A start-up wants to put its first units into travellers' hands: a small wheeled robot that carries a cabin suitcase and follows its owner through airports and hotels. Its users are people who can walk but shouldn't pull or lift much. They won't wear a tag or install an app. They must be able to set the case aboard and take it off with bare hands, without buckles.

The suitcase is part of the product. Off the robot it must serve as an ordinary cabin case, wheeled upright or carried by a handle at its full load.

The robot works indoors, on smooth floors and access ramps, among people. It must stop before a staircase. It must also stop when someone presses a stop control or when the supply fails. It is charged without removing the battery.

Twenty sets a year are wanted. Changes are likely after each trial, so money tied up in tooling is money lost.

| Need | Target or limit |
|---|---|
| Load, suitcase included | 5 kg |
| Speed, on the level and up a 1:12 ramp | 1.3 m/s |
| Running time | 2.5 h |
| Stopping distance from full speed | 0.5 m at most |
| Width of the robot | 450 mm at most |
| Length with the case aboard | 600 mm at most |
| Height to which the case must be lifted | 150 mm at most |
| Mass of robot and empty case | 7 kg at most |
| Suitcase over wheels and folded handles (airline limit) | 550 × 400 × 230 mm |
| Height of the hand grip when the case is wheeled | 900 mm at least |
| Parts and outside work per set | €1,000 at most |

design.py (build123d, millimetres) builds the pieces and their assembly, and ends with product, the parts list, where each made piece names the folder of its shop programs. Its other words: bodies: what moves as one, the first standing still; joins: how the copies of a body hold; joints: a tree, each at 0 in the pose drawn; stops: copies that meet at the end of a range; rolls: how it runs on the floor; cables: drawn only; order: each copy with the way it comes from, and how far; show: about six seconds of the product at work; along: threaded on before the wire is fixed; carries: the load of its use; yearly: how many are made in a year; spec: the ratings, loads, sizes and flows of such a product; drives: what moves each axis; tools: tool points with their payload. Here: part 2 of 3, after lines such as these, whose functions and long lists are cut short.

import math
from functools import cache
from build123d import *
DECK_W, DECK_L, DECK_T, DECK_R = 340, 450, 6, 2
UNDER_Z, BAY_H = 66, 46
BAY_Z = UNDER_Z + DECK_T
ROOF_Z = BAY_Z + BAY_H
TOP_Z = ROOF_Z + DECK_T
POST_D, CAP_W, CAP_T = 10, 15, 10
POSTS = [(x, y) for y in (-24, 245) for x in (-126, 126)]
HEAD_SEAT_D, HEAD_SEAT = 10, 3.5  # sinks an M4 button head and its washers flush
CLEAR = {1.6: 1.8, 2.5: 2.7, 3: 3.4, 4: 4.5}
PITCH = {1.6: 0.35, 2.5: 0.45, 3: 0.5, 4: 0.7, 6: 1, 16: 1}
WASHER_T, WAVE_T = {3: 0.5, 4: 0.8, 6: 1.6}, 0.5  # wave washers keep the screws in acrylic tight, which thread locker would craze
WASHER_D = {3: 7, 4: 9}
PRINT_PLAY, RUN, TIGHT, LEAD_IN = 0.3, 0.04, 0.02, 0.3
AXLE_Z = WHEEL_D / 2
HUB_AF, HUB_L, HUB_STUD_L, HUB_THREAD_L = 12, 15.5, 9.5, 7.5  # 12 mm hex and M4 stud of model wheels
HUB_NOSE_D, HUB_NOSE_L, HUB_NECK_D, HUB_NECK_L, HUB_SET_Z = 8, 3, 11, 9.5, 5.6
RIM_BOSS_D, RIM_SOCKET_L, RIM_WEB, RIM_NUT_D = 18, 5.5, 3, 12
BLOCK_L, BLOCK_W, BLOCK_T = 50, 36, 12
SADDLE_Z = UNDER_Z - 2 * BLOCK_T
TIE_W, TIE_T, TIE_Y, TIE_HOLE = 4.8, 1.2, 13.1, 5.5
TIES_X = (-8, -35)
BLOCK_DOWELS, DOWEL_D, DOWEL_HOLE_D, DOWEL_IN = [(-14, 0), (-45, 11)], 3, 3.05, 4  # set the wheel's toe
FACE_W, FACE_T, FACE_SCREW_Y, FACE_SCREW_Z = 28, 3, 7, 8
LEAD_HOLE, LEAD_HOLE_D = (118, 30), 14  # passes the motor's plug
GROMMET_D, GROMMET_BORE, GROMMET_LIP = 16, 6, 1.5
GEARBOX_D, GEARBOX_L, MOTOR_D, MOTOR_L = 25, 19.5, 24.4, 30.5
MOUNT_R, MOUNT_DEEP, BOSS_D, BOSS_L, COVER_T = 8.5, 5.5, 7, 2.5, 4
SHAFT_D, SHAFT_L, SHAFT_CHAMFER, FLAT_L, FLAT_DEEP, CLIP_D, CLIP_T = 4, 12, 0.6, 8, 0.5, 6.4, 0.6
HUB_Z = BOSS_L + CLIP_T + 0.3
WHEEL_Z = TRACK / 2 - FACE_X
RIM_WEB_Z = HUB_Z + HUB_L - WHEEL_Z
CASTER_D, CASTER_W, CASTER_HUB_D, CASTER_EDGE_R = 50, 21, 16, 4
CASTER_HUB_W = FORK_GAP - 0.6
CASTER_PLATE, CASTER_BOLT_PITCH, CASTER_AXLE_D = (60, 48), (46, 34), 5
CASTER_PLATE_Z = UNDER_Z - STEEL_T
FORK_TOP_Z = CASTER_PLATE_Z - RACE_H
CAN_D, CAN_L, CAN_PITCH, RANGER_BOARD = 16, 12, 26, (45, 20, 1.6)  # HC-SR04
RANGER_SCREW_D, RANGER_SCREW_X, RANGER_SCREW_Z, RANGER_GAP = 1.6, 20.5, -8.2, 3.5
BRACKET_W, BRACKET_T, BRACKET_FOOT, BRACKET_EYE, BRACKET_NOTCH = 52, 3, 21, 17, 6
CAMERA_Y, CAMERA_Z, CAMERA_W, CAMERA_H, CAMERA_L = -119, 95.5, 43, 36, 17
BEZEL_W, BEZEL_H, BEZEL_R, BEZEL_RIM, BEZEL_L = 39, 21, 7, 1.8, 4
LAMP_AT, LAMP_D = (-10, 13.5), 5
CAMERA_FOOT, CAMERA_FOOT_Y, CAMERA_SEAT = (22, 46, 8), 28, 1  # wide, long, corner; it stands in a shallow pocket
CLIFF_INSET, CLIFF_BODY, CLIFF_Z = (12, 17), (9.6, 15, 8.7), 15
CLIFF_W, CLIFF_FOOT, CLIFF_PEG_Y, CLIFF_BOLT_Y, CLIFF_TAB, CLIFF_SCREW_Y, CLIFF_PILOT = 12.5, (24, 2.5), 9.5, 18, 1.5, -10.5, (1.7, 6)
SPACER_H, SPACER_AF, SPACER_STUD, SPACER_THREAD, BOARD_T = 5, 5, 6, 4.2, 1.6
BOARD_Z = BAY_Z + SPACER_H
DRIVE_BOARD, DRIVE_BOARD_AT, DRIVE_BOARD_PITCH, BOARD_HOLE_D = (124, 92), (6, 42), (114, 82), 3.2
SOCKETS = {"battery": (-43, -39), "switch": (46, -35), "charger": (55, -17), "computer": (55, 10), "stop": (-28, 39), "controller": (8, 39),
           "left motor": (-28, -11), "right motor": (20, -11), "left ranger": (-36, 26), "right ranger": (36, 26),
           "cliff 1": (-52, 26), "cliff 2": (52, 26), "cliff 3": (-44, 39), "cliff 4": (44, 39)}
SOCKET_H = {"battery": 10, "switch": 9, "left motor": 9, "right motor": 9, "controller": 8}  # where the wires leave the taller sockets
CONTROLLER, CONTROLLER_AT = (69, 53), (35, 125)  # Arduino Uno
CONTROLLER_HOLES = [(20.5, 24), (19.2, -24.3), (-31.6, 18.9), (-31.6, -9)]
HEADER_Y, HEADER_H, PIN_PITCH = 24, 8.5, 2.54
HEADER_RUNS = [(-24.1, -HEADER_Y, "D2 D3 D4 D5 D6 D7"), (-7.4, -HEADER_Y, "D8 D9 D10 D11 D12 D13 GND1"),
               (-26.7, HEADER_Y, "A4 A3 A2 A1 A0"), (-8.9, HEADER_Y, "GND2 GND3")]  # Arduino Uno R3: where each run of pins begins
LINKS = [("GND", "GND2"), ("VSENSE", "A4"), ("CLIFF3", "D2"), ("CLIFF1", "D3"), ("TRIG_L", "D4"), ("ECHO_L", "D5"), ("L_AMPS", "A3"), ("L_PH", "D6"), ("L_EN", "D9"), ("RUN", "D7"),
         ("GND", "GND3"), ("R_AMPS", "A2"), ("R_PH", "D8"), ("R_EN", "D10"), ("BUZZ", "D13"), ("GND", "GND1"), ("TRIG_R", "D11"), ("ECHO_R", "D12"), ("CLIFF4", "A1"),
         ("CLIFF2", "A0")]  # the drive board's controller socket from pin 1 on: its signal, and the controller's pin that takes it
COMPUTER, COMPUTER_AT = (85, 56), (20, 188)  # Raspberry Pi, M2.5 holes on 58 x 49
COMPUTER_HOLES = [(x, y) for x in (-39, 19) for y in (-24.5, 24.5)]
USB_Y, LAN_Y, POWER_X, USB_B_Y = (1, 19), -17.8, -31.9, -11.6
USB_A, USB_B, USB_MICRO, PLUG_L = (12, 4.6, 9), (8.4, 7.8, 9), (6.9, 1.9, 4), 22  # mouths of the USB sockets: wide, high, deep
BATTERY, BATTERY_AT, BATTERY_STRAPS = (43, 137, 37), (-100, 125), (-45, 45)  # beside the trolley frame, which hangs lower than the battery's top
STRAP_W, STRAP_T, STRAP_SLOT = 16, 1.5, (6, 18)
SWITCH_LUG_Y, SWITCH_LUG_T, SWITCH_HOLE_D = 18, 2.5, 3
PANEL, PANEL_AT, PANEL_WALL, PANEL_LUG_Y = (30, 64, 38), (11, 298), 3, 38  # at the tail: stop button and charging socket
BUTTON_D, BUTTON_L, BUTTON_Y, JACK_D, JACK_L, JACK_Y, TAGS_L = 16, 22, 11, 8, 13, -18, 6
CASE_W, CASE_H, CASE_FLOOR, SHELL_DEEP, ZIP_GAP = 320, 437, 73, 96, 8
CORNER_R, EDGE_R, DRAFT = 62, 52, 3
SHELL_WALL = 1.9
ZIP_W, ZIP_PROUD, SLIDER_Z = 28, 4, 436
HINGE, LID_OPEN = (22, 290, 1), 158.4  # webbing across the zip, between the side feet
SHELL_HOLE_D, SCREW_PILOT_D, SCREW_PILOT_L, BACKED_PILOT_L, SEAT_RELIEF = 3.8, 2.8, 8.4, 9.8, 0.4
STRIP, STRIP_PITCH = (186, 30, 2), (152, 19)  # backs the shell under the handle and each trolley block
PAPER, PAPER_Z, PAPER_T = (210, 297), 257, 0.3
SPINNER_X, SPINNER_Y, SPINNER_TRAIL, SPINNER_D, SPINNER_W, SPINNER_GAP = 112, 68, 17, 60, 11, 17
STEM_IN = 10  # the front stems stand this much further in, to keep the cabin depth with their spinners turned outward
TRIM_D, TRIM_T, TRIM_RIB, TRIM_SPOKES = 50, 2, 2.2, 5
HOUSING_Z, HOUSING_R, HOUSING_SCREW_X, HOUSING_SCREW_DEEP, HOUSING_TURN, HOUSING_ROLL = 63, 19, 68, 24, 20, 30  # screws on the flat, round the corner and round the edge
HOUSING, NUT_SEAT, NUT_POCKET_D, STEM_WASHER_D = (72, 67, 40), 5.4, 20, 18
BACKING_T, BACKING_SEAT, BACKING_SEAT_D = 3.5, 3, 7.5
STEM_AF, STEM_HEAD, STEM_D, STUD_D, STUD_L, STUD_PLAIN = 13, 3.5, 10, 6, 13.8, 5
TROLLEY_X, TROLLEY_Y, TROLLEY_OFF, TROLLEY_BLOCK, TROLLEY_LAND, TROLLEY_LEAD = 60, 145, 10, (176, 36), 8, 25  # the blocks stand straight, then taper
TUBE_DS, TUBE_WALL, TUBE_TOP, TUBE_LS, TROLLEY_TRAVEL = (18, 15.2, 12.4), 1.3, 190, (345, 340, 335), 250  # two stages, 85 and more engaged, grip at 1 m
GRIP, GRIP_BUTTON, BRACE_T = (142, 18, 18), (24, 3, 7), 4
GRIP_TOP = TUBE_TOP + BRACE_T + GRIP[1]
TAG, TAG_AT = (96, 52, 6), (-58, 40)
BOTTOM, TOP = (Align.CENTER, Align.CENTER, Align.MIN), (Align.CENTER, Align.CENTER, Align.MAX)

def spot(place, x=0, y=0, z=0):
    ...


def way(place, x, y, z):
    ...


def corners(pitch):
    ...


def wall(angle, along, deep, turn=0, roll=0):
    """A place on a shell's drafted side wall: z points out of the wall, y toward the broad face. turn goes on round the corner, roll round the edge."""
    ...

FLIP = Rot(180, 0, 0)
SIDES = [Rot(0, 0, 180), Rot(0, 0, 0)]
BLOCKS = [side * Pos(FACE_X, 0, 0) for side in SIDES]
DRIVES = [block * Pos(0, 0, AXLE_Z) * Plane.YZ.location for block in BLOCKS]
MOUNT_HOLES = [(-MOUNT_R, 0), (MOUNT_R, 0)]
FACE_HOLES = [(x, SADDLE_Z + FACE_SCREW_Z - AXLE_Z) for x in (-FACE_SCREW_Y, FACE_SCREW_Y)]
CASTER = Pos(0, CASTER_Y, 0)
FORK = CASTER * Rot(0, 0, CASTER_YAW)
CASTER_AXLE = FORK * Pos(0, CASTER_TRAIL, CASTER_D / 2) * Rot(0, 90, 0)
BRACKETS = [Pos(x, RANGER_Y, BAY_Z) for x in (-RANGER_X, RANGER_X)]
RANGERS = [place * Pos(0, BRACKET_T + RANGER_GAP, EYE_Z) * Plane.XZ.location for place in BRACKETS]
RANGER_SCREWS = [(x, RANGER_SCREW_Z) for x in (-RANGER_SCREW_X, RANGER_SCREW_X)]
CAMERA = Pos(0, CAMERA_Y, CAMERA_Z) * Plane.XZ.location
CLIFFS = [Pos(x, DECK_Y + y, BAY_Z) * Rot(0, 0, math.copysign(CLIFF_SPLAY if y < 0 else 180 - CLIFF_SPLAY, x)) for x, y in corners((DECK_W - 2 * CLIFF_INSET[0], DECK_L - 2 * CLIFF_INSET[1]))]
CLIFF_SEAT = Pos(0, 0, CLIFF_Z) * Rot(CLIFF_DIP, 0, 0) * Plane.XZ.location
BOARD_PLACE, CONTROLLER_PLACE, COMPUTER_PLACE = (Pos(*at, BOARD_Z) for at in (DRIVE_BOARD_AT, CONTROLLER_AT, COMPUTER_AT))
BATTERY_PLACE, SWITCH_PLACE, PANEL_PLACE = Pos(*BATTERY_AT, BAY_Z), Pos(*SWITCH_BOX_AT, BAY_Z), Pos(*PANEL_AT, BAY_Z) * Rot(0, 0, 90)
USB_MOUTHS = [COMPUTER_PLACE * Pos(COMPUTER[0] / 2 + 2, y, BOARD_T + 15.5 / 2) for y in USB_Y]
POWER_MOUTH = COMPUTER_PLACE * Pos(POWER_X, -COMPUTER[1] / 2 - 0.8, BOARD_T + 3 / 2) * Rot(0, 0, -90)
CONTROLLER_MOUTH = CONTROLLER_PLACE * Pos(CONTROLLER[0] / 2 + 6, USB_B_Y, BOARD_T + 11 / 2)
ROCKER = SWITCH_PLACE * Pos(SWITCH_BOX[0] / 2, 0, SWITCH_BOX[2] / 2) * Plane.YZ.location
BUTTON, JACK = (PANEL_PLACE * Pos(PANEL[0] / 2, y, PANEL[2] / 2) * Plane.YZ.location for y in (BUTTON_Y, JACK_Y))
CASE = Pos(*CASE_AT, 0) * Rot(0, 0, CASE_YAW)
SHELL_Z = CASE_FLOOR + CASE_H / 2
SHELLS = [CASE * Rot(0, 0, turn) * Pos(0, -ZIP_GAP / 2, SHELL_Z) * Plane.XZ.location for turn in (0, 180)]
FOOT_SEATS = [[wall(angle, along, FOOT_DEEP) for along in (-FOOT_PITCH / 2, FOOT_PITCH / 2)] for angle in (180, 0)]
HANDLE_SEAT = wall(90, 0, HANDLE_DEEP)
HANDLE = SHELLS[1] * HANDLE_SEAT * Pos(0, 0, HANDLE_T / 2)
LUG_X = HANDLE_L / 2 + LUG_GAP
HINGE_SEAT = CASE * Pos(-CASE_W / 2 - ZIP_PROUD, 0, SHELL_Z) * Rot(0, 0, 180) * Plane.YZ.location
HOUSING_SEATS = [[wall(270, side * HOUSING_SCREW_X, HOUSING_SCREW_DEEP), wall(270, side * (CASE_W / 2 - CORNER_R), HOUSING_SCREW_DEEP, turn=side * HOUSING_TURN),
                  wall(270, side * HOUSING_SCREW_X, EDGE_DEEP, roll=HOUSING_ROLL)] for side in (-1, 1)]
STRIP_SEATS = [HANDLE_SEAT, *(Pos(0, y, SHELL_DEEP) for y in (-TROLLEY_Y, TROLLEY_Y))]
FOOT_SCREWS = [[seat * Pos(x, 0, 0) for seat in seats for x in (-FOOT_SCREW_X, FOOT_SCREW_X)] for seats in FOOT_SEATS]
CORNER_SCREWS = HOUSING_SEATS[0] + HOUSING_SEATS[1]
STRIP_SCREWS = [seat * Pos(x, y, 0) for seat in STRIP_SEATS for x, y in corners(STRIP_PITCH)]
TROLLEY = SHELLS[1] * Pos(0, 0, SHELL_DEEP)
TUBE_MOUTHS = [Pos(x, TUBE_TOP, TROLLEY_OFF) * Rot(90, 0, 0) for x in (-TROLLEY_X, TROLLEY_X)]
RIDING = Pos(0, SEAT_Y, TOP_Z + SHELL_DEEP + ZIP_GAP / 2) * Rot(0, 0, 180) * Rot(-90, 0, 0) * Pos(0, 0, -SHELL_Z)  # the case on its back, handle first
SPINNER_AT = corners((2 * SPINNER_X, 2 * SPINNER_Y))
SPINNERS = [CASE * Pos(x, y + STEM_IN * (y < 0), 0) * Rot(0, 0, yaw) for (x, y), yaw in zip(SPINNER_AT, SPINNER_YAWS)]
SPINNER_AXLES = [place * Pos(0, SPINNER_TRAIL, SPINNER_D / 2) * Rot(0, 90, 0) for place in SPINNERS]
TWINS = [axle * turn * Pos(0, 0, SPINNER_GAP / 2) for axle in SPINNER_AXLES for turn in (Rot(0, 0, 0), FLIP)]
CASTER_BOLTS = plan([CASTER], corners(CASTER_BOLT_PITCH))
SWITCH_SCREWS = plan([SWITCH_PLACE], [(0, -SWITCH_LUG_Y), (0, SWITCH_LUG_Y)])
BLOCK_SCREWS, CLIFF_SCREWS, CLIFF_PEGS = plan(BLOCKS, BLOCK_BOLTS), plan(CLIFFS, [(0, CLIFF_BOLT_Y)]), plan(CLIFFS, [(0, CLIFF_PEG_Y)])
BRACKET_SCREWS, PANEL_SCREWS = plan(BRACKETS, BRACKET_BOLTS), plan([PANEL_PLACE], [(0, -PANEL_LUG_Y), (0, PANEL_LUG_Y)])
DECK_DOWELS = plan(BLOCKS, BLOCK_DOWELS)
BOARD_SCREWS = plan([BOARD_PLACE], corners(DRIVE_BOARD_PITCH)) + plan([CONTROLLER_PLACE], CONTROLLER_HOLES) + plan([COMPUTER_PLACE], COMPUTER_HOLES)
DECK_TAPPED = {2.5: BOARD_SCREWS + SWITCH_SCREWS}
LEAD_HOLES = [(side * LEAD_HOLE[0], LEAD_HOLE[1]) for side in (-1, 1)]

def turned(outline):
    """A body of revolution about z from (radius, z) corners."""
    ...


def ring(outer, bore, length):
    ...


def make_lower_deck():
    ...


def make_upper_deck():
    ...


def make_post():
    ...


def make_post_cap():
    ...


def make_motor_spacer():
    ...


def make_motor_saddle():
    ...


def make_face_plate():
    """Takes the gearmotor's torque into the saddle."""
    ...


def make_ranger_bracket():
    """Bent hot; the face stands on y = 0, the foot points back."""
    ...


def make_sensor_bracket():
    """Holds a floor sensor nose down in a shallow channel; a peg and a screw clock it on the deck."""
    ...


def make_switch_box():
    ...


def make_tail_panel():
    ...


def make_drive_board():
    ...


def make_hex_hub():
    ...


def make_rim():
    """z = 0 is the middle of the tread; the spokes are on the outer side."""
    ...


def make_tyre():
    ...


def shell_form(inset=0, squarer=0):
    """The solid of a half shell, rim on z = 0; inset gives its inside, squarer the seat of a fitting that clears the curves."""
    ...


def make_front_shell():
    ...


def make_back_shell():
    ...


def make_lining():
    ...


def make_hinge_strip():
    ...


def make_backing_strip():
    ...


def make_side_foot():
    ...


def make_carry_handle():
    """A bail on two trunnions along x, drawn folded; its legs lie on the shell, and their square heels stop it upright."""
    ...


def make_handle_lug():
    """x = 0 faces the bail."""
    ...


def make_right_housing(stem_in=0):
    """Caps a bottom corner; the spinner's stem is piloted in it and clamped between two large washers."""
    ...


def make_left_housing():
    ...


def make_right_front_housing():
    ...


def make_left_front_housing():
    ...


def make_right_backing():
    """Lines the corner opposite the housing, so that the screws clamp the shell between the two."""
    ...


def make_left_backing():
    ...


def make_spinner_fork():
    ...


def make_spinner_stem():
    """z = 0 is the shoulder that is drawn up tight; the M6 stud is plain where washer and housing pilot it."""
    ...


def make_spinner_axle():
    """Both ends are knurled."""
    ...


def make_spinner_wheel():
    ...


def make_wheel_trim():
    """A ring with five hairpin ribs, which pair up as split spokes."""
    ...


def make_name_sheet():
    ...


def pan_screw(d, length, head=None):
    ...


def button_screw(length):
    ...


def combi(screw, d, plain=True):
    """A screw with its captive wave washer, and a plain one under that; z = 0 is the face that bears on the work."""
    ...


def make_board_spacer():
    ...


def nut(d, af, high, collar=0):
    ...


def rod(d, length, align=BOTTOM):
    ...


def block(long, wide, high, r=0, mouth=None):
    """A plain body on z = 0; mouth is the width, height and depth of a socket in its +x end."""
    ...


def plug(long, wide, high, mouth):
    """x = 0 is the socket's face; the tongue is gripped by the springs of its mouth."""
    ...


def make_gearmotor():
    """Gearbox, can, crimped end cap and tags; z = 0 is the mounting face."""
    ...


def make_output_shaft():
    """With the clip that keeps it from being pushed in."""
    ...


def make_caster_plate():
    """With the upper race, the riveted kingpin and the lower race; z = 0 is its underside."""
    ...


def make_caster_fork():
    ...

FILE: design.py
def make_caster_wheel():
    with BuildPart() as part:
        Cylinder(CASTER_D / 2, CASTER_W)
        fillet(part.edges().filter_by(GeomType.CIRCLE), CASTER_EDGE_R)
        Cylinder(CASTER_HUB_D / 2, CASTER_HUB_W)
        Hole(CASTER_AXLE_D / 2 + RUN)
    return part.part


def cable_tie(d):
    """As pulled tight round a body of this diameter, through block and deck."""
    top = BAY_Z - AXLE_Z
    with BuildPart() as part:
        with BuildSketch(Plane.YZ):
            for grow, mode in ((TIE_T, Mode.ADD), (0, Mode.SUBTRACT)):
                with BuildSketch(mode=mode):
                    Circle(d / 2 + grow)
                    Polygon((-d / 2 - grow, 0), (d / 2 + grow, 0), (TIE_Y - TIE_T / 2 + grow, top + grow), (TIE_T / 2 - TIE_Y - grow, top + grow), align=None)
        extrude(amount=TIE_W / 2, both=True)
        with Locations((0, TIE_Y, top)):
            Box(7.5, 7, 5.5, align=BOTTOM)
    return part.part


def strap(size):
    wide, high = size[0], size[2] + DECK_T
    with BuildPart() as part:
        with BuildSketch(Plane.XZ):
            with Locations((0, high / 2 - DECK_T)):
                RectangleRounded(wide + 2 * STRAP_T, high + 2 * STRAP_T, STRAP_T)
                Rectangle(wide, high, mode=Mode.SUBTRACT)
        extrude(amount=STRAP_W / 2, both=True)
    return part.part


def make_grommet():
    """z = 0 is the underside of the deck."""
    bore, neck, lip = GROMMET_BORE / 2, LEAD_HOLE_D / 2, GROMMET_D / 2
    return turned([(bore, -GROMMET_LIP), (lip, -GROMMET_LIP), (lip, 0), (neck, 0), (neck, DECK_T), (lip, DECK_T), (lip, DECK_T + GROMMET_LIP), (bore, DECK_T + GROMMET_LIP)])


def make_ranger_board():
    """z = 0 is the side that carries the cans; the four-way plug stands out at the back, near the top edge."""
    with BuildPart() as part:
        Box(*RANGER_BOARD, align=TOP)
        with Locations((0, -7, 0)):
            Box(9, 3.6, 2.5, align=BOTTOM)
        with Locations((0, 8, -RANGER_BOARD[2])):
            Box(10.2, 2.6, 12, align=TOP)
        with Locations((0, 0, -RANGER_BOARD[2])):
            with GridLocations(15, 0, 3, 1):
                Box(4, 8.6, 1.5, align=TOP)
        with Locations(*RANGER_SCREWS):
            Hole(2 / 2)
    return part.part


def make_ranger_can():
    with BuildPart() as part:
        Cylinder(CAN_D / 2, CAN_L, align=BOTTOM)
        fillet(part.edges().sort_by(Axis.Z)[-1], 0.8)
        with Locations((0, 0, CAN_L)):
            Hole(6.3, 1.5)
    return part.part


def make_camera_body():
    """z = 0 is the front of the head; it stands on its folded foot."""
    drop = CAMERA_Z - BAY_Z
    with BuildPart() as part:
        with BuildSketch():
            RectangleRounded(CAMERA_W, CAMERA_H, 13)
        extrude(amount=-CAMERA_L)
        fillet(part.edges().group_by(Axis.Z)[0], 11)
        fillet(part.edges().group_by(Axis.Z)[-1], 2)
        with BuildSketch(Plane.XZ.offset(drop + CAMERA_SEAT)):
            with Locations((0, -CAMERA_FOOT_Y)):
                RectangleRounded(*CAMERA_FOOT)
        extrude(amount=-4 - CAMERA_SEAT)
        with Locations((0, 6 - drop, -13)):
            Cylinder(4, 16, rotation=(0, 90, 0))
        with Locations((0, LAMP_AT[1], 0)):
            Box(6, 1.2, 2, mode=Mode.SUBTRACT)
    return part.part


def make_camera_bezel():
    with BuildPart() as part:
        with BuildSketch():
            RectangleRounded(BEZEL_W, BEZEL_H, BEZEL_R)
            RectangleRounded(BEZEL_W - 2 * BEZEL_RIM, BEZEL_H - 2 * BEZEL_RIM, BEZEL_R - BEZEL_RIM, mode=Mode.SUBTRACT)
        extrude(amount=BEZEL_L)
        fillet(part.edges().group_by(Axis.Z)[-1], 0.7)
    return part.part


def make_camera_window():
    with BuildPart() as part:
        with BuildSketch():
            RectangleRounded(BEZEL_W - 2 * BEZEL_RIM, BEZEL_H - 2 * BEZEL_RIM, BEZEL_R - BEZEL_RIM)
        extrude(amount=BEZEL_L - 1)
        with Locations((0, 0, BEZEL_L - 1)):
            CounterSinkHole(2.5, 5, 2, counter_sink_angle=130)
    return part.part


def make_cliff_sensor():
    """z = 0 is its back; emitter and receiver look along +z."""
    wide, high, deep = CLIFF_BODY
    with BuildPart() as part:
        Box(wide, high, deep, align=BOTTOM)
        with Locations((0, CLIFF_SCREW_Y + 1)):
            Box(wide - 3, 8, CLIFF_TAB, align=BOTTOM)
        with Locations((0, 0, deep)):
            with GridLocations(0, high / 2, 1, 2):
                Hole(2.8, 0.6)
        with Locations((0, high / 2, deep / 2)):
            Box(7.6, 4, 2.5)
        with Locations((0, CLIFF_SCREW_Y)):
            Hole(2.4 / 2)
    return part.part


def bought_board(size, holes, d):
    with BuildPart() as part:
        with BuildSketch():
            RectangleRounded(*size, 2)
        extrude(amount=BOARD_T)
        with Locations(*holes):
            Hole(d / 2)
    return part.part


def make_rocker_switch():
    with BuildPart() as part:
        Box(19, 12.7, 11, align=TOP)
        Box(21, 15, 2, align=BOTTOM)
        with BuildSketch(Plane.XZ):
            Polygon((-8.3, 2), (8.3, 2), (8.3, 5), (-8.3, 3), align=None)
        extrude(amount=5, both=True)
        with GridLocations(7, 0, 2, 1):
            Box(0.8, 4.8, 17.1, align=TOP)
    return part.part


def make_stop_button():
    """z = 0 is the panel's face."""
    r = BUTTON_D / 2
    with BuildPart() as part:
        add(turned([(0, -BUTTON_L), (r - 0.8, -BUTTON_L), (r - 0.8, -10), (r, -10), (r, 0), (10, 0), (10, 6), (6, 6), (6, 12), (15, 12), (15, 18), (12, 21), (0, 22)]))
        with Locations((0, 0, -BUTTON_L)):
            with GridLocations(6, 0, 2, 1):
                Box(0.5, 2.8, TAGS_L, align=TOP)
    return part.part


def make_charge_socket():
    with BuildPart() as part:
        add(turned([(0, -JACK_L), (3.25, -JACK_L), (3.25, -8), (JACK_D / 2, -8), (JACK_D / 2, 0), (5, 0), (5, 2), (2.85, 2), (2.85, -8), (1, -8), (1, 0), (0, 0)]))
    return part.part


def make_zip():
    """One side of the coil zip with its piped tape; z = 0 is the plane between the shells."""
    with BuildPart() as part:
        with BuildSketch():
            RectangleRounded(CASE_W + 2 * ZIP_PROUD, CASE_H + 2 * ZIP_PROUD, CORNER_R + ZIP_PROUD)
        extrude(amount=ZIP_W / 2)
        fillet(part.edges().group_by(Axis.Z)[-1], 3)
        with BuildSketch():
            RectangleRounded(CASE_W + 4 * ZIP_PROUD, CASE_H + 4 * ZIP_PROUD, CORNER_R)
            RectangleRounded(CASE_W + ZIP_PROUD, CASE_H + ZIP_PROUD, CORNER_R + ZIP_PROUD / 2, mode=Mode.SUBTRACT)
        extrude(amount=ZIP_GAP / 2 + 1, mode=Mode.SUBTRACT)
        with BuildSketch():
            RectangleRounded(CASE_W - 2 * SHELL_WALL, CASE_H - 2 * SHELL_WALL, CORNER_R - SHELL_WALL)
        extrude(amount=ZIP_GAP / 2, mode=Mode.SUBTRACT)
        with Locations((0, 0, ZIP_GAP / 2)):
            add(shell_form(), mode=Mode.SUBTRACT)
    return part.part


def make_zip_slider():
    """z = 0 lies on the coil; the pull hangs out and down."""
    with BuildPart() as part:
        Box(18, 9, 6, align=BOTTOM)
        fillet(part.edges().group_by(Axis.Z)[-1], 1.5)
        with Locations(Pos(0, 0, 5) * Rot(0, -34, 0)):
            Box(46, 8, 2.5, align=(Align.MIN, Align.CENTER, Align.CENTER))
    return part.part


def make_trolley_frame():
    """z = 0 is the back of the case, y is up."""
    with BuildPart() as part:
        with BuildSketch():
            with GridLocations(0, 2 * TROLLEY_Y, 1, 2):
                RectangleRounded(*TROLLEY_BLOCK, 8)
        extrude(amount=TROLLEY_LAND)
        extrude(part.faces().group_by(Axis.Z)[-1], 2 * TROLLEY_OFF - TROLLEY_LAND, taper=TROLLEY_LEAD)
        with Locations(*TUBE_MOUTHS):
            Cylinder(TUBE_DS[0] / 2, TUBE_LS[0], align=BOTTOM)
            Cylinder(TUBE_DS[0] / 2 - TUBE_WALL, TUBE_LS[1], align=BOTTOM, mode=Mode.SUBTRACT)
        with GridLocations(0, 2 * TROLLEY_Y, 1, 2):
            with Locations(*corners(STRIP_PITCH)):
                Cylinder(SCREW_PILOT_D / 2, BACKED_PILOT_L, align=BOTTOM, mode=Mode.SUBTRACT)
    return part.part


def make_trolley_stage():
    """The two middle tubes and the brace at their mouths."""
    with BuildPart() as part:
        with BuildSketch(Plane.XZ.offset(-TUBE_TOP)):
            with Locations((0, TROLLEY_OFF)):
                SlotCenterToCenter(2 * TROLLEY_X, TUBE_DS[0])
        extrude(amount=-BRACE_T)
        with Locations(*TUBE_MOUTHS):
            Cylinder(TUBE_DS[1] / 2, TUBE_LS[1], align=BOTTOM)
            Hole(TUBE_DS[1] / 2 - TUBE_WALL, TUBE_LS[2])
    return part.part


def make_trolley_grip():
    with BuildPart() as part:
        with Locations((0, GRIP_TOP - GRIP[1] / 2, TROLLEY_OFF)):
            Box(*GRIP)
        fillet(part.edges(), 2.5)
        with Locations(*(mouth * Pos(0, 0, -BRACE_T) for mouth in TUBE_MOUTHS)):
            Cylinder(TUBE_DS[2] / 2, BRACE_T + TUBE_LS[2], align=BOTTOM)
        with Locations((0, GRIP_TOP, TROLLEY_OFF)):
            Box(*GRIP_BUTTON)
    return part.part


def make_address_tag():
    """A stiff leather wallet, stuck to the top of the lid."""
    with BuildPart() as part:
        with BuildSketch():
            RectangleRounded(*TAG[:2], 5)
        extrude(amount=TAG[2])
        fillet(part.edges().group_by(Axis.Z)[0], 2)
    return part.part


if __name__ == "__main__":
    m3x14, nut3, grommet = pan_screw(3, 14), nut(3, 5.5, 2.4, 1.6), make_grommet()
    post, post_cap, post_screw, deck_screw = make_post(), make_post_cap(), combi(pan_screw(4, 16), 4), combi(button_screw(20), 4)
    block_screw, face_screw, gearbox_screw = combi(pan_screw(3, 25), 3), combi(pan_screw(3, 10), 3, False), combi(pan_screw(3, 8), 3, False)
    spacer, saddle, face_plate, gearbox_tie, motor_tie = make_motor_spacer(), make_motor_saddle(), make_face_plate(), cable_tie(GEARBOX_D), cable_tie(MOTOR_D)
    dowel, gearmotor, shaft = rod(DOWEL_D, BLOCK_T + 2 * DOWEL_IN), make_gearmotor(), make_output_shaft()
    hub, set_screw, rim, tyre, nut4, nut6 = make_hex_hub(), rod(3, 4, TOP), make_rim(), make_tyre(), nut(4, 7, 3.2, 1.8), nut(6, 10, 4.2, 1.8)
    washer4, washer6 = ring(WASHER_D[4], 4.3, WASHER_T[4]), ring(STEM_WASHER_D, 6.4, WASHER_T[6])
    bracket, ranger_board, ranger_can, ranger_mesh = make_ranger_bracket(), make_ranger_board(), make_ranger_can(), rod(12.6, 0.6)
    ranger_spacer, ranger_screw = ring(3.5, CLEAR[RANGER_SCREW_D], RANGER_GAP), pan_screw(RANGER_SCREW_D, 8)
    sensor_bracket, cliff_sensor, cliff_screw = make_sensor_bracket(), make_cliff_sensor(), pan_screw(2.2, 6.5, (4.2, 1.8))
    board_spacer, m25x5, m25x8 = make_board_spacer(), pan_screw(2.5, 5), pan_screw(2.5, 8)
    usb_socket, header, battery_strap = block(17, 13.2, 15.5, mouth=USB_A), block(42, 2.5, HEADER_H), strap(BATTERY)
    foot, case_screw, backing_screw = make_side_foot(), pan_screw(3.5, 9.5, (6.6, 2.9)), pan_screw(3.5, 13, (6.6, 2.9))
    left_housing, right_housing, left_backing, right_backing = make_left_housing(), make_right_housing(), make_left_backing(), make_right_backing()
    zip_side, lining, strip, lug = make_zip(), make_lining(), make_backing_strip(), make_handle_lug()
    spinner_fork, stem, axle, spinner_wheel, trim = make_spinner_fork(), make_spinner_stem(), make_spinner_axle(), make_spinner_wheel(), make_wheel_trim()
    on_computer, on_controller = COMPUTER_PLACE * Pos(0, 0, BOARD_T), CONTROLLER_PLACE * Pos(0, 0, BOARD_T)
    housings = [CASE * Pos(x, y, HOUSING_Z) * Rot(0, 0, 180 * (y > 0)) for x, y in SPINNER_AT]
    stem_seats = [h * Pos(0, STEM_IN * (k < 2), 0) for k, h in enumerate(housings)]
    inside = lambda backing: Pos(0, 0, -SHELL_WALL - backing) * FLIP
    assembly = Compound(children=[
        Pos(0, 0, UNDER_Z) * make_lower_deck(),  # Lower deck-1
        Pos(0, 0, ROOF_Z) * make_upper_deck(),  # Upper deck-1
        *[Pos(x, y, BAY_Z) * post for x, y in POSTS],  # Post
        *[Pos(x, y, ROOF_Z - CAP_T) * post_cap for x, y in POSTS],  # Post cap
        *[Pos(x, y, UNDER_Z) * FLIP * post_screw for x, y in POSTS],  # Post screw
        *[Pos(x, y, TOP_Z - HEAD_SEAT) * deck_screw for x, y in POSTS],  # Deck screw
        *[Pos(x, y, UNDER_Z) * grommet for x, y in LEAD_HOLES],  # Lead grommet
        *[b * Pos(0, 0, SADDLE_Z + BLOCK_T) * spacer for b in BLOCKS],  # Motor spacer
        *[b * Pos(0, 0, SADDLE_Z) * saddle for b in BLOCKS],  # Motor saddle
        *[Pos(x, y, SADDLE_Z + BLOCK_T - DOWEL_IN) * dowel for x, y in DECK_DOWELS],  # Block dowel
        *[Pos(x, y, BAY_Z) * block_screw for x, y in BLOCK_SCREWS],  # Block screw
        *[d * face_plate for d in DRIVES],  # Face plate
        *[d * Pos(x, y, FACE_T) * face_screw for d in DRIVES for x, y in FACE_HOLES],  # Face plate screw
        *[d * Pos(x, y, FACE_T) * gearbox_screw for d in DRIVES for x, y in MOUNT_HOLES],  # Gearbox screw
        *[b * Pos(TIES_X[0], 0, AXLE_Z) * gearbox_tie for b in BLOCKS],  # Gearbox tie
        *[b * Pos(TIES_X[1], 0, AXLE_Z) * motor_tie for b in BLOCKS],  # Motor tie
        *[d * gearmotor for d in DRIVES],  # Gearmotor
        *[d * shaft for d in DRIVES],  # Output shaft
        *[d * Pos(0, 0, HUB_Z) * hub for d in DRIVES],  # Hex hub
        *[d * Pos(SHAFT_D / 2 - FLAT_DEEP + 4, 0, HUB_Z + HUB_SET_Z) * Rot(0, 90, 0) * set_screw for d in DRIVES],  # Set screw
        *[d * Pos(0, 0, WHEEL_Z) * rim for d in DRIVES],  # Rim
        *[d * Pos(0, 0, WHEEL_Z) * tyre for d in DRIVES],  # Tyre
        *[d * Pos(0, 0, WHEEL_Z + RIM_WEB_Z + RIM_WEB) * washer4 for d in DRIVES],  # Wheel washer
        *[d * Pos(0, 0, WHEEL_Z + RIM_WEB_Z + RIM_WEB + WASHER_T[4]) * nut4 for d in DRIVES],  # Wheel nut
        CASTER * Pos(0, 0, CASTER_PLATE_Z) * make_caster_plate(),  # Caster plate-1
        FORK * make_caster_fork(),  # Caster fork-1
        CASTER_AXLE * make_caster_wheel(),  # Caster wheel-1
        *[Pos(x, y, BAY_Z) * post_screw for x, y in CASTER_BOLTS],  # Caster screw
        *[Pos(x, y, CASTER_PLATE_Z) * FLIP * nut4 for x, y in CASTER_BOLTS],  # Caster nut
        *[b * bracket for b in BRACKETS],  # Ranger bracket
        *[r * ranger_board for r in RANGERS],  # Ranger board
        *[r * Pos(x, 0, 0) * ranger_can for r in RANGERS for x in (-CAN_PITCH / 2, CAN_PITCH / 2)],  # Ranger can
        *[r * Pos(x, 0, CAN_L - 1.5) * ranger_mesh for r in RANGERS for x in (-CAN_PITCH / 2, CAN_PITCH / 2)],  # Ranger mesh
        *[r * Pos(x, y, 0) * ranger_spacer for r in RANGERS for x, y in RANGER_SCREWS],  # Ranger spacer
        *[r * Pos(x, y, -RANGER_BOARD[2]) * FLIP * ranger_screw for r in RANGERS for x, y in RANGER_SCREWS],  # Ranger screw
        *[c * sensor_bracket for c in CLIFFS],  # Sensor bracket
        *[c * CLIFF_SEAT * cliff_sensor for c in CLIFFS],  # Cliff sensor
        *[c * CLIFF_SEAT * Pos(0, CLIFF_SCREW_Y, CLIFF_TAB) * cliff_screw for c in CLIFFS],  # Sensor screw
        *[Pos(x, y, UNDER_Z) * FLIP * m3x14 for x, y in BRACKET_SCREWS + CLIFF_SCREWS + PANEL_SCREWS],  # Bracket screw
        *[Pos(x, y, BAY_Z + foot_t) * nut3 for points, foot_t in ((BRACKET_SCREWS, BRACKET_T), (CLIFF_SCREWS, CLIFF_FOOT[1]), (PANEL_SCREWS, SWITCH_LUG_T)) for x, y in points],  # Sensor nut
        CAMERA * make_camera_body(),  # Camera body-1
        CAMERA * make_camera_bezel(),  # Camera bezel-1
        CAMERA * make_camera_window(),  # Camera window-1
        CAMERA * Pos(*LAMP_AT, 0) * rod(LAMP_D, 0.8),  # Camera lamp-1
        BOARD_PLACE * make_drive_board(),  # Drive board-1
        CONTROLLER_PLACE * bought_board(CONTROLLER, CONTROLLER_HOLES, BOARD_HOLE_D),  # Controller board-1
        on_controller * Pos(CONTROLLER[0] / 2 - 2, USB_B_Y, 0) * block(16, 12, 11, mouth=USB_B),  # Controller socket-1
        on_controller * Pos(-9, 10, 0) * block(35, 9, 7),  # Controller chip-1
        *[on_controller * Pos(-8, y, 0) * header for y in (-HEADER_Y, HEADER_Y)],  # Controller header
        COMPUTER_PLACE * bought_board(COMPUTER, COMPUTER_HOLES, CLEAR[2.5]),  # Computer board-1
        *[on_computer * Pos(COMPUTER[0] / 2 - 6.5, y, 0) * usb_socket for y in USB_Y],  # Computer USB socket
        on_computer * Pos(COMPUTER[0] / 2 - 8.5, LAN_Y, 0) * block(21, 16, 13.5, mouth=(12, 9, 14)),  # Computer network socket-1
        on_computer * Pos(POWER_X, 2 - COMPUTER[1] / 2, 0) * Rot(0, 0, -90) * block(5.6, 7.6, 3, mouth=USB_MICRO),  # Computer power socket-1
        on_computer * Pos(-10, 24.5, 0) * block(51, 5, 8.5),  # Computer header-1
        on_computer * Pos(-12, 2, 0) * block(14, 14, 1.4),  # Computer processor-1
        CONTROLLER_MOUTH * plug(PLUG_L, 12, 11, USB_B),  # Controller plug-1
        USB_MOUTHS[0] * plug(PLUG_L, 15, 8, USB_A),  # Link plug-1
        USB_MOUTHS[1] * plug(PLUG_L, 15, 8, USB_A),  # Camera plug-1
        POWER_MOUTH * plug(PLUG_L - 8, 10, 6, USB_MICRO),  # Power plug-1
        *[Pos(x, y, BAY_Z) * board_spacer for x, y in BOARD_SCREWS],  # Board spacer
        *[Pos(x, y, BOARD_Z + BOARD_T) * m25x5 for x, y in BOARD_SCREWS],  # Board screw
        BATTERY_PLACE * block(*BATTERY, 2),  # Battery-1
        *[BATTERY_PLACE * Pos(0, y, 0) * battery_strap for y in BATTERY_STRAPS],  # Battery strap
        SWITCH_PLACE * make_switch_box(),  # Switch box-1
        ROCKER * make_rocker_switch(),  # Stop switch-1
        *[Pos(x, y, BAY_Z + SWITCH_LUG_T) * m25x8 for x, y in SWITCH_SCREWS],  # Switch box screw
        PANEL_PLACE * make_tail_panel(),  # Tail panel-1
        BUTTON * make_stop_button(),  # Stop button-1
        BUTTON * Pos(0, 0, -PANEL_WALL) * FLIP * nut(BUTTON_D, 19, 3),  # Button nut-1
        JACK * make_charge_socket(),  # Charge socket-1
        JACK * Pos(0, 0, -PANEL_WALL) * FLIP * nut(JACK_D, 13, 4),  # Socket nut-1
        SHELLS[0] * make_front_shell(),  # Front shell-1
        SHELLS[1] * make_back_shell(),  # Back shell-1
        *[s * lining for s in SHELLS],  # Lining
        *[s * Pos(0, 0, -ZIP_GAP / 2) * zip_side for s in SHELLS],  # Zip
        CASE * Pos((CASE_W + ZIP_PROUD) / 2, 0, SLIDER_Z) * Rot(0, 90, 0) * make_zip_slider(),  # Zip slider-1
        HINGE_SEAT * make_hinge_strip(),  # Hinge strip-1
        *[s * seat * foot for s, seats in zip(SHELLS, FOOT_SEATS) for seat in seats],  # Side foot
        HANDLE * make_carry_handle(),  # Carry handle-1
        *[SHELLS[1] * HANDLE_SEAT * side * Pos(LUG_X, 0, 0) * lug for side in SIDES],  # Handle lug
        TROLLEY * make_trolley_frame(),  # Trolley frame-1
        TROLLEY * make_trolley_stage(),  # Trolley stage-1
        TROLLEY * make_trolley_grip(),  # Trolley grip-1
        *[SHELLS[1] * seat * inside(0) * strip for seat in STRIP_SEATS],  # Backing strip
        housings[0] * make_left_front_housing(),  # Left front housing-1
        housings[1] * make_right_front_housing(),  # Right front housing-1
        housings[3] * left_housing,  # Left housing-1
        housings[2] * right_housing,  # Right housing-1
        *[housings[k] * left_backing for k in (0, 3)],  # Left backing
        *[housings[k] * right_backing for k in (1, 2)],  # Right backing
        *[s * seat * inside(0) * case_screw for s, seats in zip(SHELLS, FOOT_SCREWS) for seat in seats],  # Case screw
        *[s * seat * inside(BACKING_SEAT) * backing_screw for s in SHELLS for seat in CORNER_SCREWS],  # Corner screw
        *[SHELLS[1] * seat * inside(STRIP[2]) * backing_screw for seat in STRIP_SCREWS],  # Strip screw
        *[h * Pos(0, 0, z) * washer6 for h in stem_seats for z in (0, NUT_SEAT)],  # Stem washer
        *[h * Pos(0, 0, NUT_SEAT + WASHER_T[6]) * nut6 for h in stem_seats],  # Stem nut
        *[h * stem for h in stem_seats],  # Spinner stem
        *[s * spinner_fork for s in SPINNERS],  # Spinner fork
        *[a * axle for a in SPINNER_AXLES],  # Spinner axle
        *[t * spinner_wheel for t in TWINS],  # Spinner wheel
        *[t * Pos(0, 0, SPINNER_W - TRIM_T) * trim for t in TWINS],  # Wheel trim
        SHELLS[0] * Pos(0, PAPER_Z - SHELL_Z, SHELL_DEEP) * make_name_sheet(),  # Name sheet-1
        SHELLS[0] * wall(90, *TAG_AT) * make_address_tag(),  # Address tag-1
    ])


# ======== The product

def made(name, material, finish, **more):
    return {name: {"folder": name.lower().replace(" ", "_"), "material": material, "finish": finish, **more}}


def unit(what, parts):
    """The parts of one bought unit, as name: (finish, grams)."""
    return {name: {"bought": what, "finish": finish, "grams": grams} for name, (finish, grams) in parts.items()}


def thread(d, start, end, male=False):
    return {"male": male, "d": d, "pitch": PITCH[d], "from": list(start), "to": list(end)}


def captive(d, length, plain=True, head="pan"):
    washers = "wave and plain washers" if plain else "wave washer"
    return {"bought": f"{head} head screw M{d}x{length} with captive {washers}, ISO 10644", "material": "bolt steel 23MnB4", "finish": "zinc steel",
            "threads": [thread(d, (0, 0, 0), (0, 0, WASHER_T[d] * plain + WAVE_T - length), True)]}


def copies(name, *numbers):
    return [f"{name}-{k}" for k in numbers]


def every(name, count):
    return copies(name, *range(1, count + 1))


def share(name, k, each=1):
    """The copies that belong to the k-th of several like groups."""
    return copies(name, *range(k * each + 1, (k + 1) * each + 1))


def put(names, coming=(0, 0, 1), travel=40):
    return {"put": names, "from": list(coming), "travel": travel}


def hinge(name, on, place, **more):
    return {"name": name, "type": "hinge", "on": on, "moves": name, "at": spot(place), "axis": way(place, 0, 0, 1), **more}


UP, DOWN, FRONT, BACK = (0, 0, 1), (0, 0, -1), (0, -1, 0), (0, 1, 0)
TURNING_STEEL, SHEET_ALLOY = "free-cutting steel 11SMnPb30", "aluminium 5052-H32"
BLUE = "#2b5fb8 plastic"

pieces = {
    **made("Lower deck", "acrylic", "clear", threads=[thread(d, (x, y, DECK_T), (x, y, 0)) for d, points in DECK_TAPPED.items() for x, y in points]),
    **made("Upper deck", "acrylic", "clear"), **made("Post", "acrylic", "clear"), **made("Post cap", "acrylic", "clear"),
    **made("Motor spacer", "acrylic", "clear"), **made("Motor saddle", "acrylic", "clear"), **made("Face plate", "acrylic", "clear"),
    **made("Ranger bracket", "acrylic", "clear"), **made("Sensor bracket", "PA12", "black plastic"),
    **made("Switch box", "PA12", "white plastic"), **made("Tail panel", "PA12", "white plastic"), **made("Drive board", "FR4", "green plastic"),
    **made("Hex hub", "brass C360", "brass", threads=[thread(4, (0, 0, HUB_L + HUB_STUD_L - HUB_THREAD_L), (0, 0, HUB_L + HUB_STUD_L), True)]),
    **made("Rim", "PA12", "black plastic"), **made("Tyre", "rubber NR", "black rubber"),
    **made("Front shell", "ABS", "white plastic"), **made("Back shell", "ABS", "white plastic"), **made("Name sheet", "card", "#e4e4ee paper"),
    **made("Lining", "fabric", "dark grey fabric"), **made("Hinge strip", "fabric", "black fabric"), **made("Backing strip", SHEET_ALLOY, "aluminium"),

    **made("Side foot", "PA12", "black plastic"), **made("Carry handle", "PA12", "black plastic"), **made("Handle lug", "PA12", "black plastic"),
    **made("Left front housing", "PA12", "black plastic"), **made("Right front housing", "PA12", "black plastic"),
    **made("Left housing", "PA12", "black plastic"), **made("Right housing", "PA12", "black plastic"), **made("Spinner fork", "PA12", "black plastic"),
    **made("Left backing", "PA12", "black plastic"), **made("Right backing", "PA12", "black plastic"),
    **made("Spinner stem", TURNING_STEEL, "zinc steel", threads=[thread(STUD_D, (0, 0, STUD_PLAIN), (0, 0, STUD_L), True)]), **made("Spinner axle", TURNING_STEEL, "zinc steel"),
    **made("Spinner wheel", "PA12", "black plastic"), **made("Wheel trim", SHEET_ALLOY, "aluminium"),
    **{name: {"bought": standard} for name, standard in {
        "Block dowel": "ISO2338 3x20", "Set screw": "ISO4026 M3x4", "Wheel washer": "ISO7089 M4", "Wheel nut": "ISO10511 M4", "Caster nut": "ISO10511 M4",
        "Ranger screw": "ISO7045 M1.6x8", "Bracket screw": "ISO7045 M3x14", "Sensor screw": "TAPPING 2.2x6.5", "Sensor nut": "ISO10511 M3",
        "Board screw": "ISO7045 M2.5x5", "Switch box screw": "ISO7045 M2.5x8", "Stop switch": "SWITCH rocker", "Charge socket": "JACK 5.5x2.1", "Socket nut": "ISO4035 M8x1",
        "Case screw": "TAPPING 3.5x9.5", "Corner screw": "TAPPING 3.5x13", "Strip screw": "TAPPING 3.5x13"}.items()},
    "Post screw": captive(4, 16), "Caster screw": captive(4, 16), "Deck screw": captive(4, 20, head="button"),
    "Block screw": captive(3, 25), "Face plate screw": captive(3, 10, False), "Gearbox screw": captive(3, 8, False),
    "Stem washer": {"bought": "large washer ISO 7093, size 6", "material": "mild steel S235", "finish": "zinc steel"},
    "Stem nut": {"bought": "thin lock nut M6 with nylon ring, 10 across flats, 6 high", "material": "bolt steel 23MnB4", "finish": "zinc steel",
                 "threads": [thread(STUD_D, (0, 0, 0), (0, 0, 6))]},
    "Lead grommet": {"bought": "slit rubber grommet 6 x 14 for a 6 mm panel", "material": "rubber NR", "finish": "black rubber"},
    **unit("geared DC motor 25GA-370, high-power winding, 30:1, 12 V, 470 rpm free, 0.3 N m at 2 A", {"Gearmotor": ("#6d716f paint", 86), "Output shaft": ("steel", 2)}),
    **unit("swivel plate castor 50 mm with double ball race, 66 high, 40 kg", {"Caster plate": ("zinc steel", 60), "Caster fork": ("zinc steel", 60), "Caster wheel": ("black rubber", 40)}),
    **unit("ultrasonic ranger HC-SR04, 5 V 15 mA", {"Ranger board": ("#1d3f7a plastic", 4), "Ranger can": ("aluminium", 2), "Ranger mesh": ("black plastic", 0.2)}),
    **unit("USB webcam 720p, 5 V 0.25 A", {"Camera body": ("black plastic", 55), "Camera bezel": ("chrome", 2), "Camera window": ("#14171a plastic", 3), "Camera lamp": ("#2a3cff plastic", 0.1)}),
    **unit("infrared distance sensor, switching at 400 mm in 8 ms, 5 V 28 mA", {"Cliff sensor": ("#1c2024 plastic", 2)}),
    **unit("microcontroller board Arduino Uno, 5 V 50 mA", {"Controller board": ("#12697a plastic", 15), "Controller socket": ("steel", 4), "Controller chip": ("black plastic", 3), "Controller header": ("black plastic", 1.5)}),
    **unit("single-board computer Raspberry Pi 2, 5 V 4 W", {"Computer board": ("#1f7a3a plastic", 22), "Computer USB socket": ("steel", 6), "Computer network socket": ("steel", 5),
                                                              "Computer power socket": ("steel", 0.5), "Computer header": ("black plastic", 3), "Computer processor": ("black plastic", 1)}),
    **unit("lithium battery pack 4S 14.8 V 5200 mAh with 15 A protection and balancing board and thermistor", {"Battery": ("black plastic", 490)}),
    **unit("emergency stop switch, 16 mm, latching 30 mm mushroom, one NC contact 3 A", {"Stop button": ("#c0281e plastic", 14)}),
    **unit("panel nut M16 x 1", {"Button nut": ("black plastic", 1)}),
    **unit("two-stage telescopic trolley handle, aluminium tubes, with button lock", {"Trolley frame": ("black plastic", 230), "Trolley stage": ("aluminium", 115), "Trolley grip": ("dark grey plastic", 130)}),
    **unit("coil zip No. 8 with piped tapes and slider", {"Zip": ("black fabric", 35), "Zip slider": ("blackened steel", 6)}),
    **{name: {"bought": f"moulded {kind} plug of a lead", "finish": finish, "grams": 8} for name, (kind, finish) in {
        "Controller plug": ("USB B", BLUE), "Link plug": ("USB A", BLUE), "Camera plug": ("USB 2.0 A", "black plastic"), "Power plug": ("micro USB", "black plastic")}.items()},
    "Address tag": {"bought": "leather address tag", "material": "leather", "finish": "#17181c leather", "grams": 25},
    **{name: {"bought": what, "material": "PA6", "finish": finish} for name, (what, finish) in {
        "Gearbox tie": ("cable tie 4.8 x 200", "black plastic"), "Motor tie": ("cable tie 4.8 x 180", "black plastic"), "Ranger spacer": ("nylon spacer 1.8 x 3.5 x 3.5", "white plastic"),
        "Board spacer": ("nylon stand-off M2.5, 5 high, male and female", "white plastic")}.items()},
    "Battery strap": {"bought": "hook-and-loop strap 16 x 250", "material": "fabric", "finish": "black fabric", "grams": 3},
}
pieces["Gearmotor"]["threads"] = [thread(3, (x, y, 0), (x, y, -MOUNT_DEEP)) for x, y in MOUNT_HOLES]
pieces["Board spacer"]["threads"] = [thread(2.5, (0, 0, 0), (0, 0, -SPACER_STUD), True), thread(2.5, (0, 0, SPACER_H), (0, 0, SPACER_H - SPACER_THREAD))]
pieces["Stop button"]["threads"] = [thread(BUTTON_D, (0, 0, 0), (0, 0, -10), True)]
pieces["Button nut"]["threads"] = [thread(BUTTON_D, (0, 0, 0), (0, 0, 3))]
pieces["Zip"]["material"] = "fabric"
pieces["Gearbox tie"]["flexible"] = pieces["Motor tie"]["flexible"] = True

CONTROLLER_PARTS = ["Controller socket-1", "Controller chip-1", *every("Controller header", 2)]
COMPUTER_PARTS = [f"Computer {name}-1" for name in ("network socket", "power socket", "header", "processor")] + every("Computer USB socket", 2)
PLUGS = {"Controller plug-1": ("Controller socket-1", CONTROLLER_MOUTH), "Link plug-1": ("Computer USB socket-1", USB_MOUTHS[0]),
         "Camera plug-1": ("Computer USB socket-2", USB_MOUTHS[1]), "Power plug-1": ("Computer power socket-1", POWER_MOUTH)}
bodies, joints, drives, joins, order = {"frame": []}, [], [], [], []

# Drives: 8 mN m/A, 1.4 ohm, 0.3 A idle, 30:1 at 75 %: 0.3 N m at 2 A, and 0.6 N m at the bridges' 3.7 A limit
# At 12 V, with the pack nearly empty, the loaded carrier could do 1.5 m/s on the level (0.6 A a motor) and 1.4 m/s up a 1:12 ramp (1.1 A)
# The controller holds it to 1.3 m/s, and 0.5 m/s in reverse, working the speed out from battery voltage, duty and motor current
# It slows every turn tighter than 1 m, to stay at 1.7 m/s2, and caps the bridges' duty, so that the motors see 12 V at most
# It brakes at 3 m/s2: with 20 ms to react that takes 310 of the 340 mm between the floor sensors' spots and the wheels
for k, (side, drive) in enumerate(zip(("left", "right"), DRIVES)):
    one = lambda name: f"{name}-{k + 1}"
    out, wheel = way(drive, 0, 0, 1), f"{side} wheel"
    bodies[wheel] = [one(name) for name in ("Output shaft", "Hex hub", "Set screw", "Rim", "Tyre", "Wheel washer", "Wheel nut")]
    joints.append(hinge(wheel, "frame", drive))
    drives.append({"joint": wheel, "by": [one("Gearmotor"), one("Output shaft")], "rated": 0.3, "peak": 0.6, "speed": 2290, "brake": False})
    joins += [[one("Tyre"), one("Rim"), "glue"], [one("Gearbox tie"), one("Gearmotor"), "tie"], [one("Motor tie"), one("Gearmotor"), "tie"],
              [one("Motor spacer"), one("Motor saddle"), "glue"], *([name, one("Motor spacer"), "glue"] for name in share("Block dowel", k, 2))]
    order += [
        {"group": f"{side} block", "steps": [{"put": [one("Motor spacer")]}, put(share("Block dowel", k, 2), UP, 20), put([one("Motor saddle")], DOWN, 10)]},
        {"group": f"{side} gearmotor", "steps": [{"put": [one("Gearmotor"), one("Output shaft")]}, put([one("Face plate")], out, 16), put(share("Gearbox screw", k, 2), out, 20)]},
        {"group": f"{side} road wheel", "steps": [{"put": [one("Rim")]}, put([one("Tyre")], out, 30)]}]

bodies["caster swivel"], bodies["caster wheel"] = ["Caster fork-1"], ["Caster wheel-1"]
joints += [hinge("caster swivel", "frame", FORK * Pos(0, 0, FORK_TOP_Z)), hinge("caster wheel", "caster swivel", CASTER_AXLE)]

order += [{"group": "switch", "steps": [{"put": ["Switch box-1"]}, put(["Stop switch-1"], (1, 0, 0), 25)]},
          {"group": "tail", "steps": [{"put": ["Tail panel-1"]}, put(["Stop button-1", "Charge socket-1"], BACK), put(["Button nut-1", "Socket nut-1"], FRONT)]},
          *({"group": f"ranger {k + 1}", "steps": [{"put": share("Ranger board", k) + share("Ranger can", k, 2) + share("Ranger mesh", k, 2)},
                                                  put(share("Ranger screw", k, 2), BACK, 20), put(share("Ranger spacer", k, 2), FRONT, 20)]} for k in range(2)),
          *({"group": f"floor sensor {k + 1}", "steps": [{"put": share("Sensor bracket", k)}, *(put(share(name, k), way(cliff * CLIFF_SEAT, 0, 0, 1), 20) for name in ("Cliff sensor", "Sensor screw"))]}
            for k, cliff in enumerate(CLIFFS))]

lay = RIDING * CASE.inverse()
moved = lambda v: Vector(way(lay, *v)) - Vector(v)
SWING_AXIS = moved((1, 0, 0)).cross(moved(UP)).normalized()
SWING = moved(UP).get_signed_angle(Vector(way(lay, *moved(UP))), SWING_AXIS)
SEAT_LIFT = SWING_AXIS.dot(lay.position) / SWING_AXIS.Z
chord = lay.position - Vector(UP) * SEAT_LIFT
SWING_AT, LIFT = (chord + SWING_AXIS.cross(chord) / math.tan(math.radians(SWING / 2))) / 2, SEAT_LIFT + 100
HOUSING_NAMES = ["Left front housing-1", "Right front housing-1", "Right housing-1", "Left housing-1"]
for k, half in enumerate(("lid", "case")):
    corner_parts = HOUSING_NAMES[2 * k:2 * k + 2] + [f"{side} backing-{k + 1}" for side in ("Left", "Right")]
    bodies[half] = [*corner_parts, *(copy for name, each in (("Zip", 1), ("Lining", 1), ("Side foot", 2), ("Case screw", 4), ("Corner screw", 6), ("Stem washer", 4), ("Stem nut", 2), ("Spinner stem", 2))
                                     for copy in share(name, k, each))]
bodies["lid"] += ["Front shell-1", "Name sheet-1", "Address tag-1"]
bodies["case"] += ["Back shell-1", "Zip slider-1", "Hinge strip-1", "Trolley frame-1", *every("Handle lug", 2), *every("Backing strip", 3), *every("Strip screw", len(STRIP_SCREWS))]
bodies["carry handle"], bodies["trolley stage"], bodies["trolley handle"] = ["Carry handle-1"], ["Trolley stage-1"], ["Trolley grip-1"]
joints += [{"name": "loading", "type": "turn-slide", "on": "frame", "moves": "case", "at": list(SWING_AT), "axis": UP, "about": list(SWING_AXIS), "loose": True,
            "range": {"slide": [0, LIFT], "turn": sorted((0, SWING))}, "after": {"loading.slide": LIFT}},
           hinge("lid", "case", HINGE_SEAT * Pos(0, 0, HINGE[2]) * Rot(90, 0, 0), range=[0, LID_OPEN], flexes="Hinge strip-1", holds_by=every("Zip", 2), after={"loading.slide": LIFT}),
           hinge("carry handle", "case", HANDLE * Rot(0, 90, 0), range=[0, 90], holds_by="hand"),
           *({"name": name, "type": "slide", "on": on, "moves": name, "at": spot(TROLLEY * TUBE_MOUTHS[0]), "axis": UP, "range": [0, TROLLEY_TRAVEL], "holds_by": pair}
             for name, on, pair in (("trolley stage", "case", ["Trolley frame-1", "Trolley stage-1"]), ("trolley handle", "trolley stage", ["Trolley stage-1", "Trolley grip-1"])))]
stops = [{"joint": "lid", "at": LID_OPEN, "between": ["Side foot-1", "Side foot-4"]}, *({"joint": "carry handle", "at": at, "between": ["Carry handle-1", "Back shell-1"]} for at in (0, 90))]
# Each stem's lock nut is tightened while an open spanner can hold its head; the twin wheels, which shut the head in, are pressed on last
for k, (spinner, spinner_axle) in enumerate(zip(SPINNERS, SPINNER_AXLES)):
    swivel, twin, (near, far) = f"spinner {k + 1}", f"spinner wheels {k + 1}", share("Spinner wheel", k, 2)
    bodies[swivel] = share("Spinner fork", k)
    bodies[twin] = share("Spinner axle", k) + [near, far] + share("Wheel trim", k, 2)
    joints += [hinge(swivel, ("lid", "case")[k // 2], spinner * Pos(0, 0, HOUSING_Z - 10)), hinge(twin, swivel, spinner_axle)]
    under, over = share("Stem washer", k, 2)
    steps = [{"put": [HOUSING_NAMES[k]]}, put([under], DOWN, 10), put(share("Spinner fork", k), DOWN, 30), put(share("Spinner stem", k), DOWN, 80),
             put([over]), put(share("Stem nut", k)), put(share("Spinner axle", k), way(spinner_axle, 0, 0, 1), 35)]
    for wheel, cap, side in zip((near, far), share("Wheel trim", k, 2), (1, -1)):
        joins += [[f"Spinner axle-{k + 1}", wheel, "press"], [cap, wheel, "glue"]]
        steps += [put([wheel], way(spinner_axle, 0, 0, side), 15), put([cap], way(spinner_axle, 0, 0, side), 10)]
    order.append({"group": f"housing {k + 1}", "steps": steps})
order.append({"group": "handle", "steps": [{"put": ["Carry handle-1"]}, *(put([name], way(HANDLE * side, 1, 0, 0), 15) for name, side in zip(every("Handle lug", 2), SIDES))]})
for k, (half, place, kind) in enumerate(zip(("Front", "Back"), SHELLS, (" front", ""))):
    screwed = lambda names, seats: [put([name], way(place * seat, 0, 0, -1), 20) for name, seat in zip(names, seats)]
    rim_side = way(place, 0, 0, -1)
    steps = [{"put": [f"{half} shell-1"]}, put(share("Zip", k), rim_side, 20), put(share("Side foot", k, 2), way(place * FOOT_SEATS[k][0], 0, 0, 1), 20), *screwed(share("Case screw", k, 4), FOOT_SCREWS[k])]
    for n, side in enumerate(("Left", "Right")):
        steps += [put([f"@housing {HOUSING_NAMES.index(f'{side}{kind} housing-1') + 1}"], DOWN), put(share(f"{side} backing", k), UP, 20), *screwed(share("Corner screw", 2 * k + n, 3), HOUSING_SEATS[n])]
    if half == "Back":
        steps += [put(["@handle"], UP, 20), put(["Trolley frame-1", "Trolley stage-1", "Trolley grip-1"], way(TROLLEY, 0, 0, 1), 20),
                  *screwed(every("Backing strip", 3), STRIP_SEATS), *screwed(every("Strip screw", len(STRIP_SCREWS)), STRIP_SCREWS)]
    else:
        steps += [put(["Name sheet-1"], way(place, 0, 0, 1), 10), put(["Address tag-1"], UP, 20)]
    order.append({"group": f"{half.lower()} half", "steps": [*steps, put(share("Lining", k), rim_side, 100)]})
    joins += [[f"Zip-{k + 1}", f"{half} shell-1", "sew"], [f"Lining-{k + 1}", f"Zip-{k + 1}", "sew"], ["Hinge strip-1", f"Zip-{k + 1}", "sew"]]
order.append({"group": "suitcase", "steps": [{"put": ["@back half"]}, put(["@front half"], way(SHELLS[0], 0, 0, 1), 30),
                                             put(["Hinge strip-1"], way(HINGE_SEAT, 0, 0, 1), 20), put(["Zip slider-1"], way(CASE, 1, 0, 0), 20)]})
joins += [["Name sheet-1", "Front shell-1", "glue"], ["Address tag-1", "Front shell-1", "glue"],
          *([name, "Computer board-1", "solder"] for name in COMPUTER_PARTS), *([name, "Controller board-1", "solder"] for name in CONTROLLER_PARTS),
          *([name, socket, "press"] for name, (socket, _) in PLUGS.items()),
          ["Camera body-1", "Lower deck-1", "glue"], ["Stop switch-1", "Switch box-1", "snap"],
          *([name, held, "tie"] for held in ("Battery-1", "Lower deck-1") for name in every("Battery strap", 2))]

# The carrier, from the lower deck up
order += [{"put": ["Lower deck-1"]}, put(every("Lead grommet", 2), UP, 12)]
for k, (side, drive) in enumerate(zip(("left", "right"), DRIVES)):
    out = way(drive, 0, 0, 1)
    order += [put([f"@{side} block"], DOWN), put(share("Block screw", k, 3)), put([f"@{side} gearmotor"], DOWN), put(share("Face plate screw", k, 2), out, 20),
              {"put": share("Gearbox tie", k) + share("Motor tie", k), "in_place": "tied"},
              put(share("Hex hub", k), out, 20), put(share("Set screw", k), way(drive, 1, 0, 0), 8), put([f"@{side} road wheel"], out),
              put(share("Wheel washer", k), out, 12), put(share("Wheel nut", k), out, 12)]
order += [put(every("Caster screw", 4)), put(["Caster plate-1", "Caster fork-1", "Caster wheel-1"], DOWN),
          *({"put": [name], "path": [[0, 0, -8], [math.copysign(50, x), 0, 0]]} for name, (x, y) in zip(every("Caster nut", 4), CASTER_BOLTS))]
for name, bolts in zip(("Ranger bracket-1", "Ranger bracket-2", *(f"@floor sensor {k + 1}" for k in range(4)), "@tail"), ((1, 2), (3, 4), (5,), (6,), (7,), (8,), (9, 10))):
    order += [put([name]), put(copies("Bracket screw", *bolts), DOWN, 20), put(copies("Sensor nut", *bolts), UP, 45)]
order += [
    put(["@ranger 1"], BACK, 20), put(["@ranger 2"], BACK, 20), put([f"Camera {name}-1" for name in ("body", "bezel", "window", "lamp")]),
    put(every("Board spacer", 12)),
    *(step for k, board in enumerate((["Drive board-1"], ["Controller board-1", *CONTROLLER_PARTS], ["Computer board-1", *COMPUTER_PARTS])) for step in (put(board), put(share("Board screw", k, 4)))),
    put(["@switch"]), put(every("Switch box screw", 2)),
    *(put([name], way(mouth, 1, 0, 0), 12) for name, (_, mouth) in PLUGS.items()),
    put(["Battery-1"]), {"put": every("Battery strap", 2), "in_place": "tied"},
    *(step for k in range(4) for step in (put(share("Post", k)), put(share("Post screw", k), DOWN, 20))),
    put(every("Post cap", 4)), put(["Upper deck-1"]), put(every("Deck screw", 4)), put(["@suitcase"], UP, 200)]


def lead(d, finish, start, leaving, between, end, arriving):
    """A cable on the carrier; it passes each point between heading from the one before to the one after."""
    points = [Vector(p) for p in (start, *between, end)]
    ways = [Vector(leaving), *((b - a).normalized() + (c - b).normalized() for a, b, c in zip(points, points[1:], points[2:])), Vector(arriving)]
    return {"d": d, "finish": finish, "through": [["frame", list(p), list(w.normalized())] for p, w in zip(points, ways)]}


def socket_top(name):
    return Vector(spot(BOARD_PLACE, *SOCKETS[name], BOARD_T + SOCKET_H.get(name, 6)))


def loom(d, colours, start, leaving, between, socket, spread, pitch=(2.5, 0, 0), lie=(0.8, 0.8, 0.3), twist=()):
    """Wires side by side from a plug to a socket of the drive board; spread, lie and pitch are the steps from wire to wire at the start, on the way and at the end.
    twist gives the steps at the first points of a loom that makes half a turn."""
    end = socket_top(socket)
    lies = [*twist, *[lie] * len(between)]
    shifts = [k - (len(colours) - 1) / 2 for k in range(len(colours))]
    return [lead(d, f"{colour} plastic", Vector(start) + Vector(spread) * s, leaving, [Vector(p) + Vector(step) * s * d for p, step in zip(between, lies)], end + Vector(pitch) * s, DOWN)
            for colour, s in zip(colours, shifts)]


def jumper(k, pin):
    """The wire from a pin of the controller to the k-th of its socket; those to the far header arch over the others."""
    x, y = next((x + run.split().index(pin) * PIN_PITCH, y) for x, y, run in HEADER_RUNS if pin in run.split())
    start = Vector(spot(CONTROLLER_PLACE, x, y, BOARD_T + HEADER_H))
    end = socket_top("controller") + Vector(k // 2 - (len(LINKS) / 2 - 1) / 2, k % 2 - 0.5, 0) * PIN_PITCH
    rise = (23 if y > 0 else 14) - 3 * (k % 2) - 0.3 * k
    return lead(1.2, f"{RIBBON[k // 2]} plastic", start, UP, [start + (end - start) * t + Vector(0, 0, rise) for t in (0.2, 0.8)], end, DOWN)
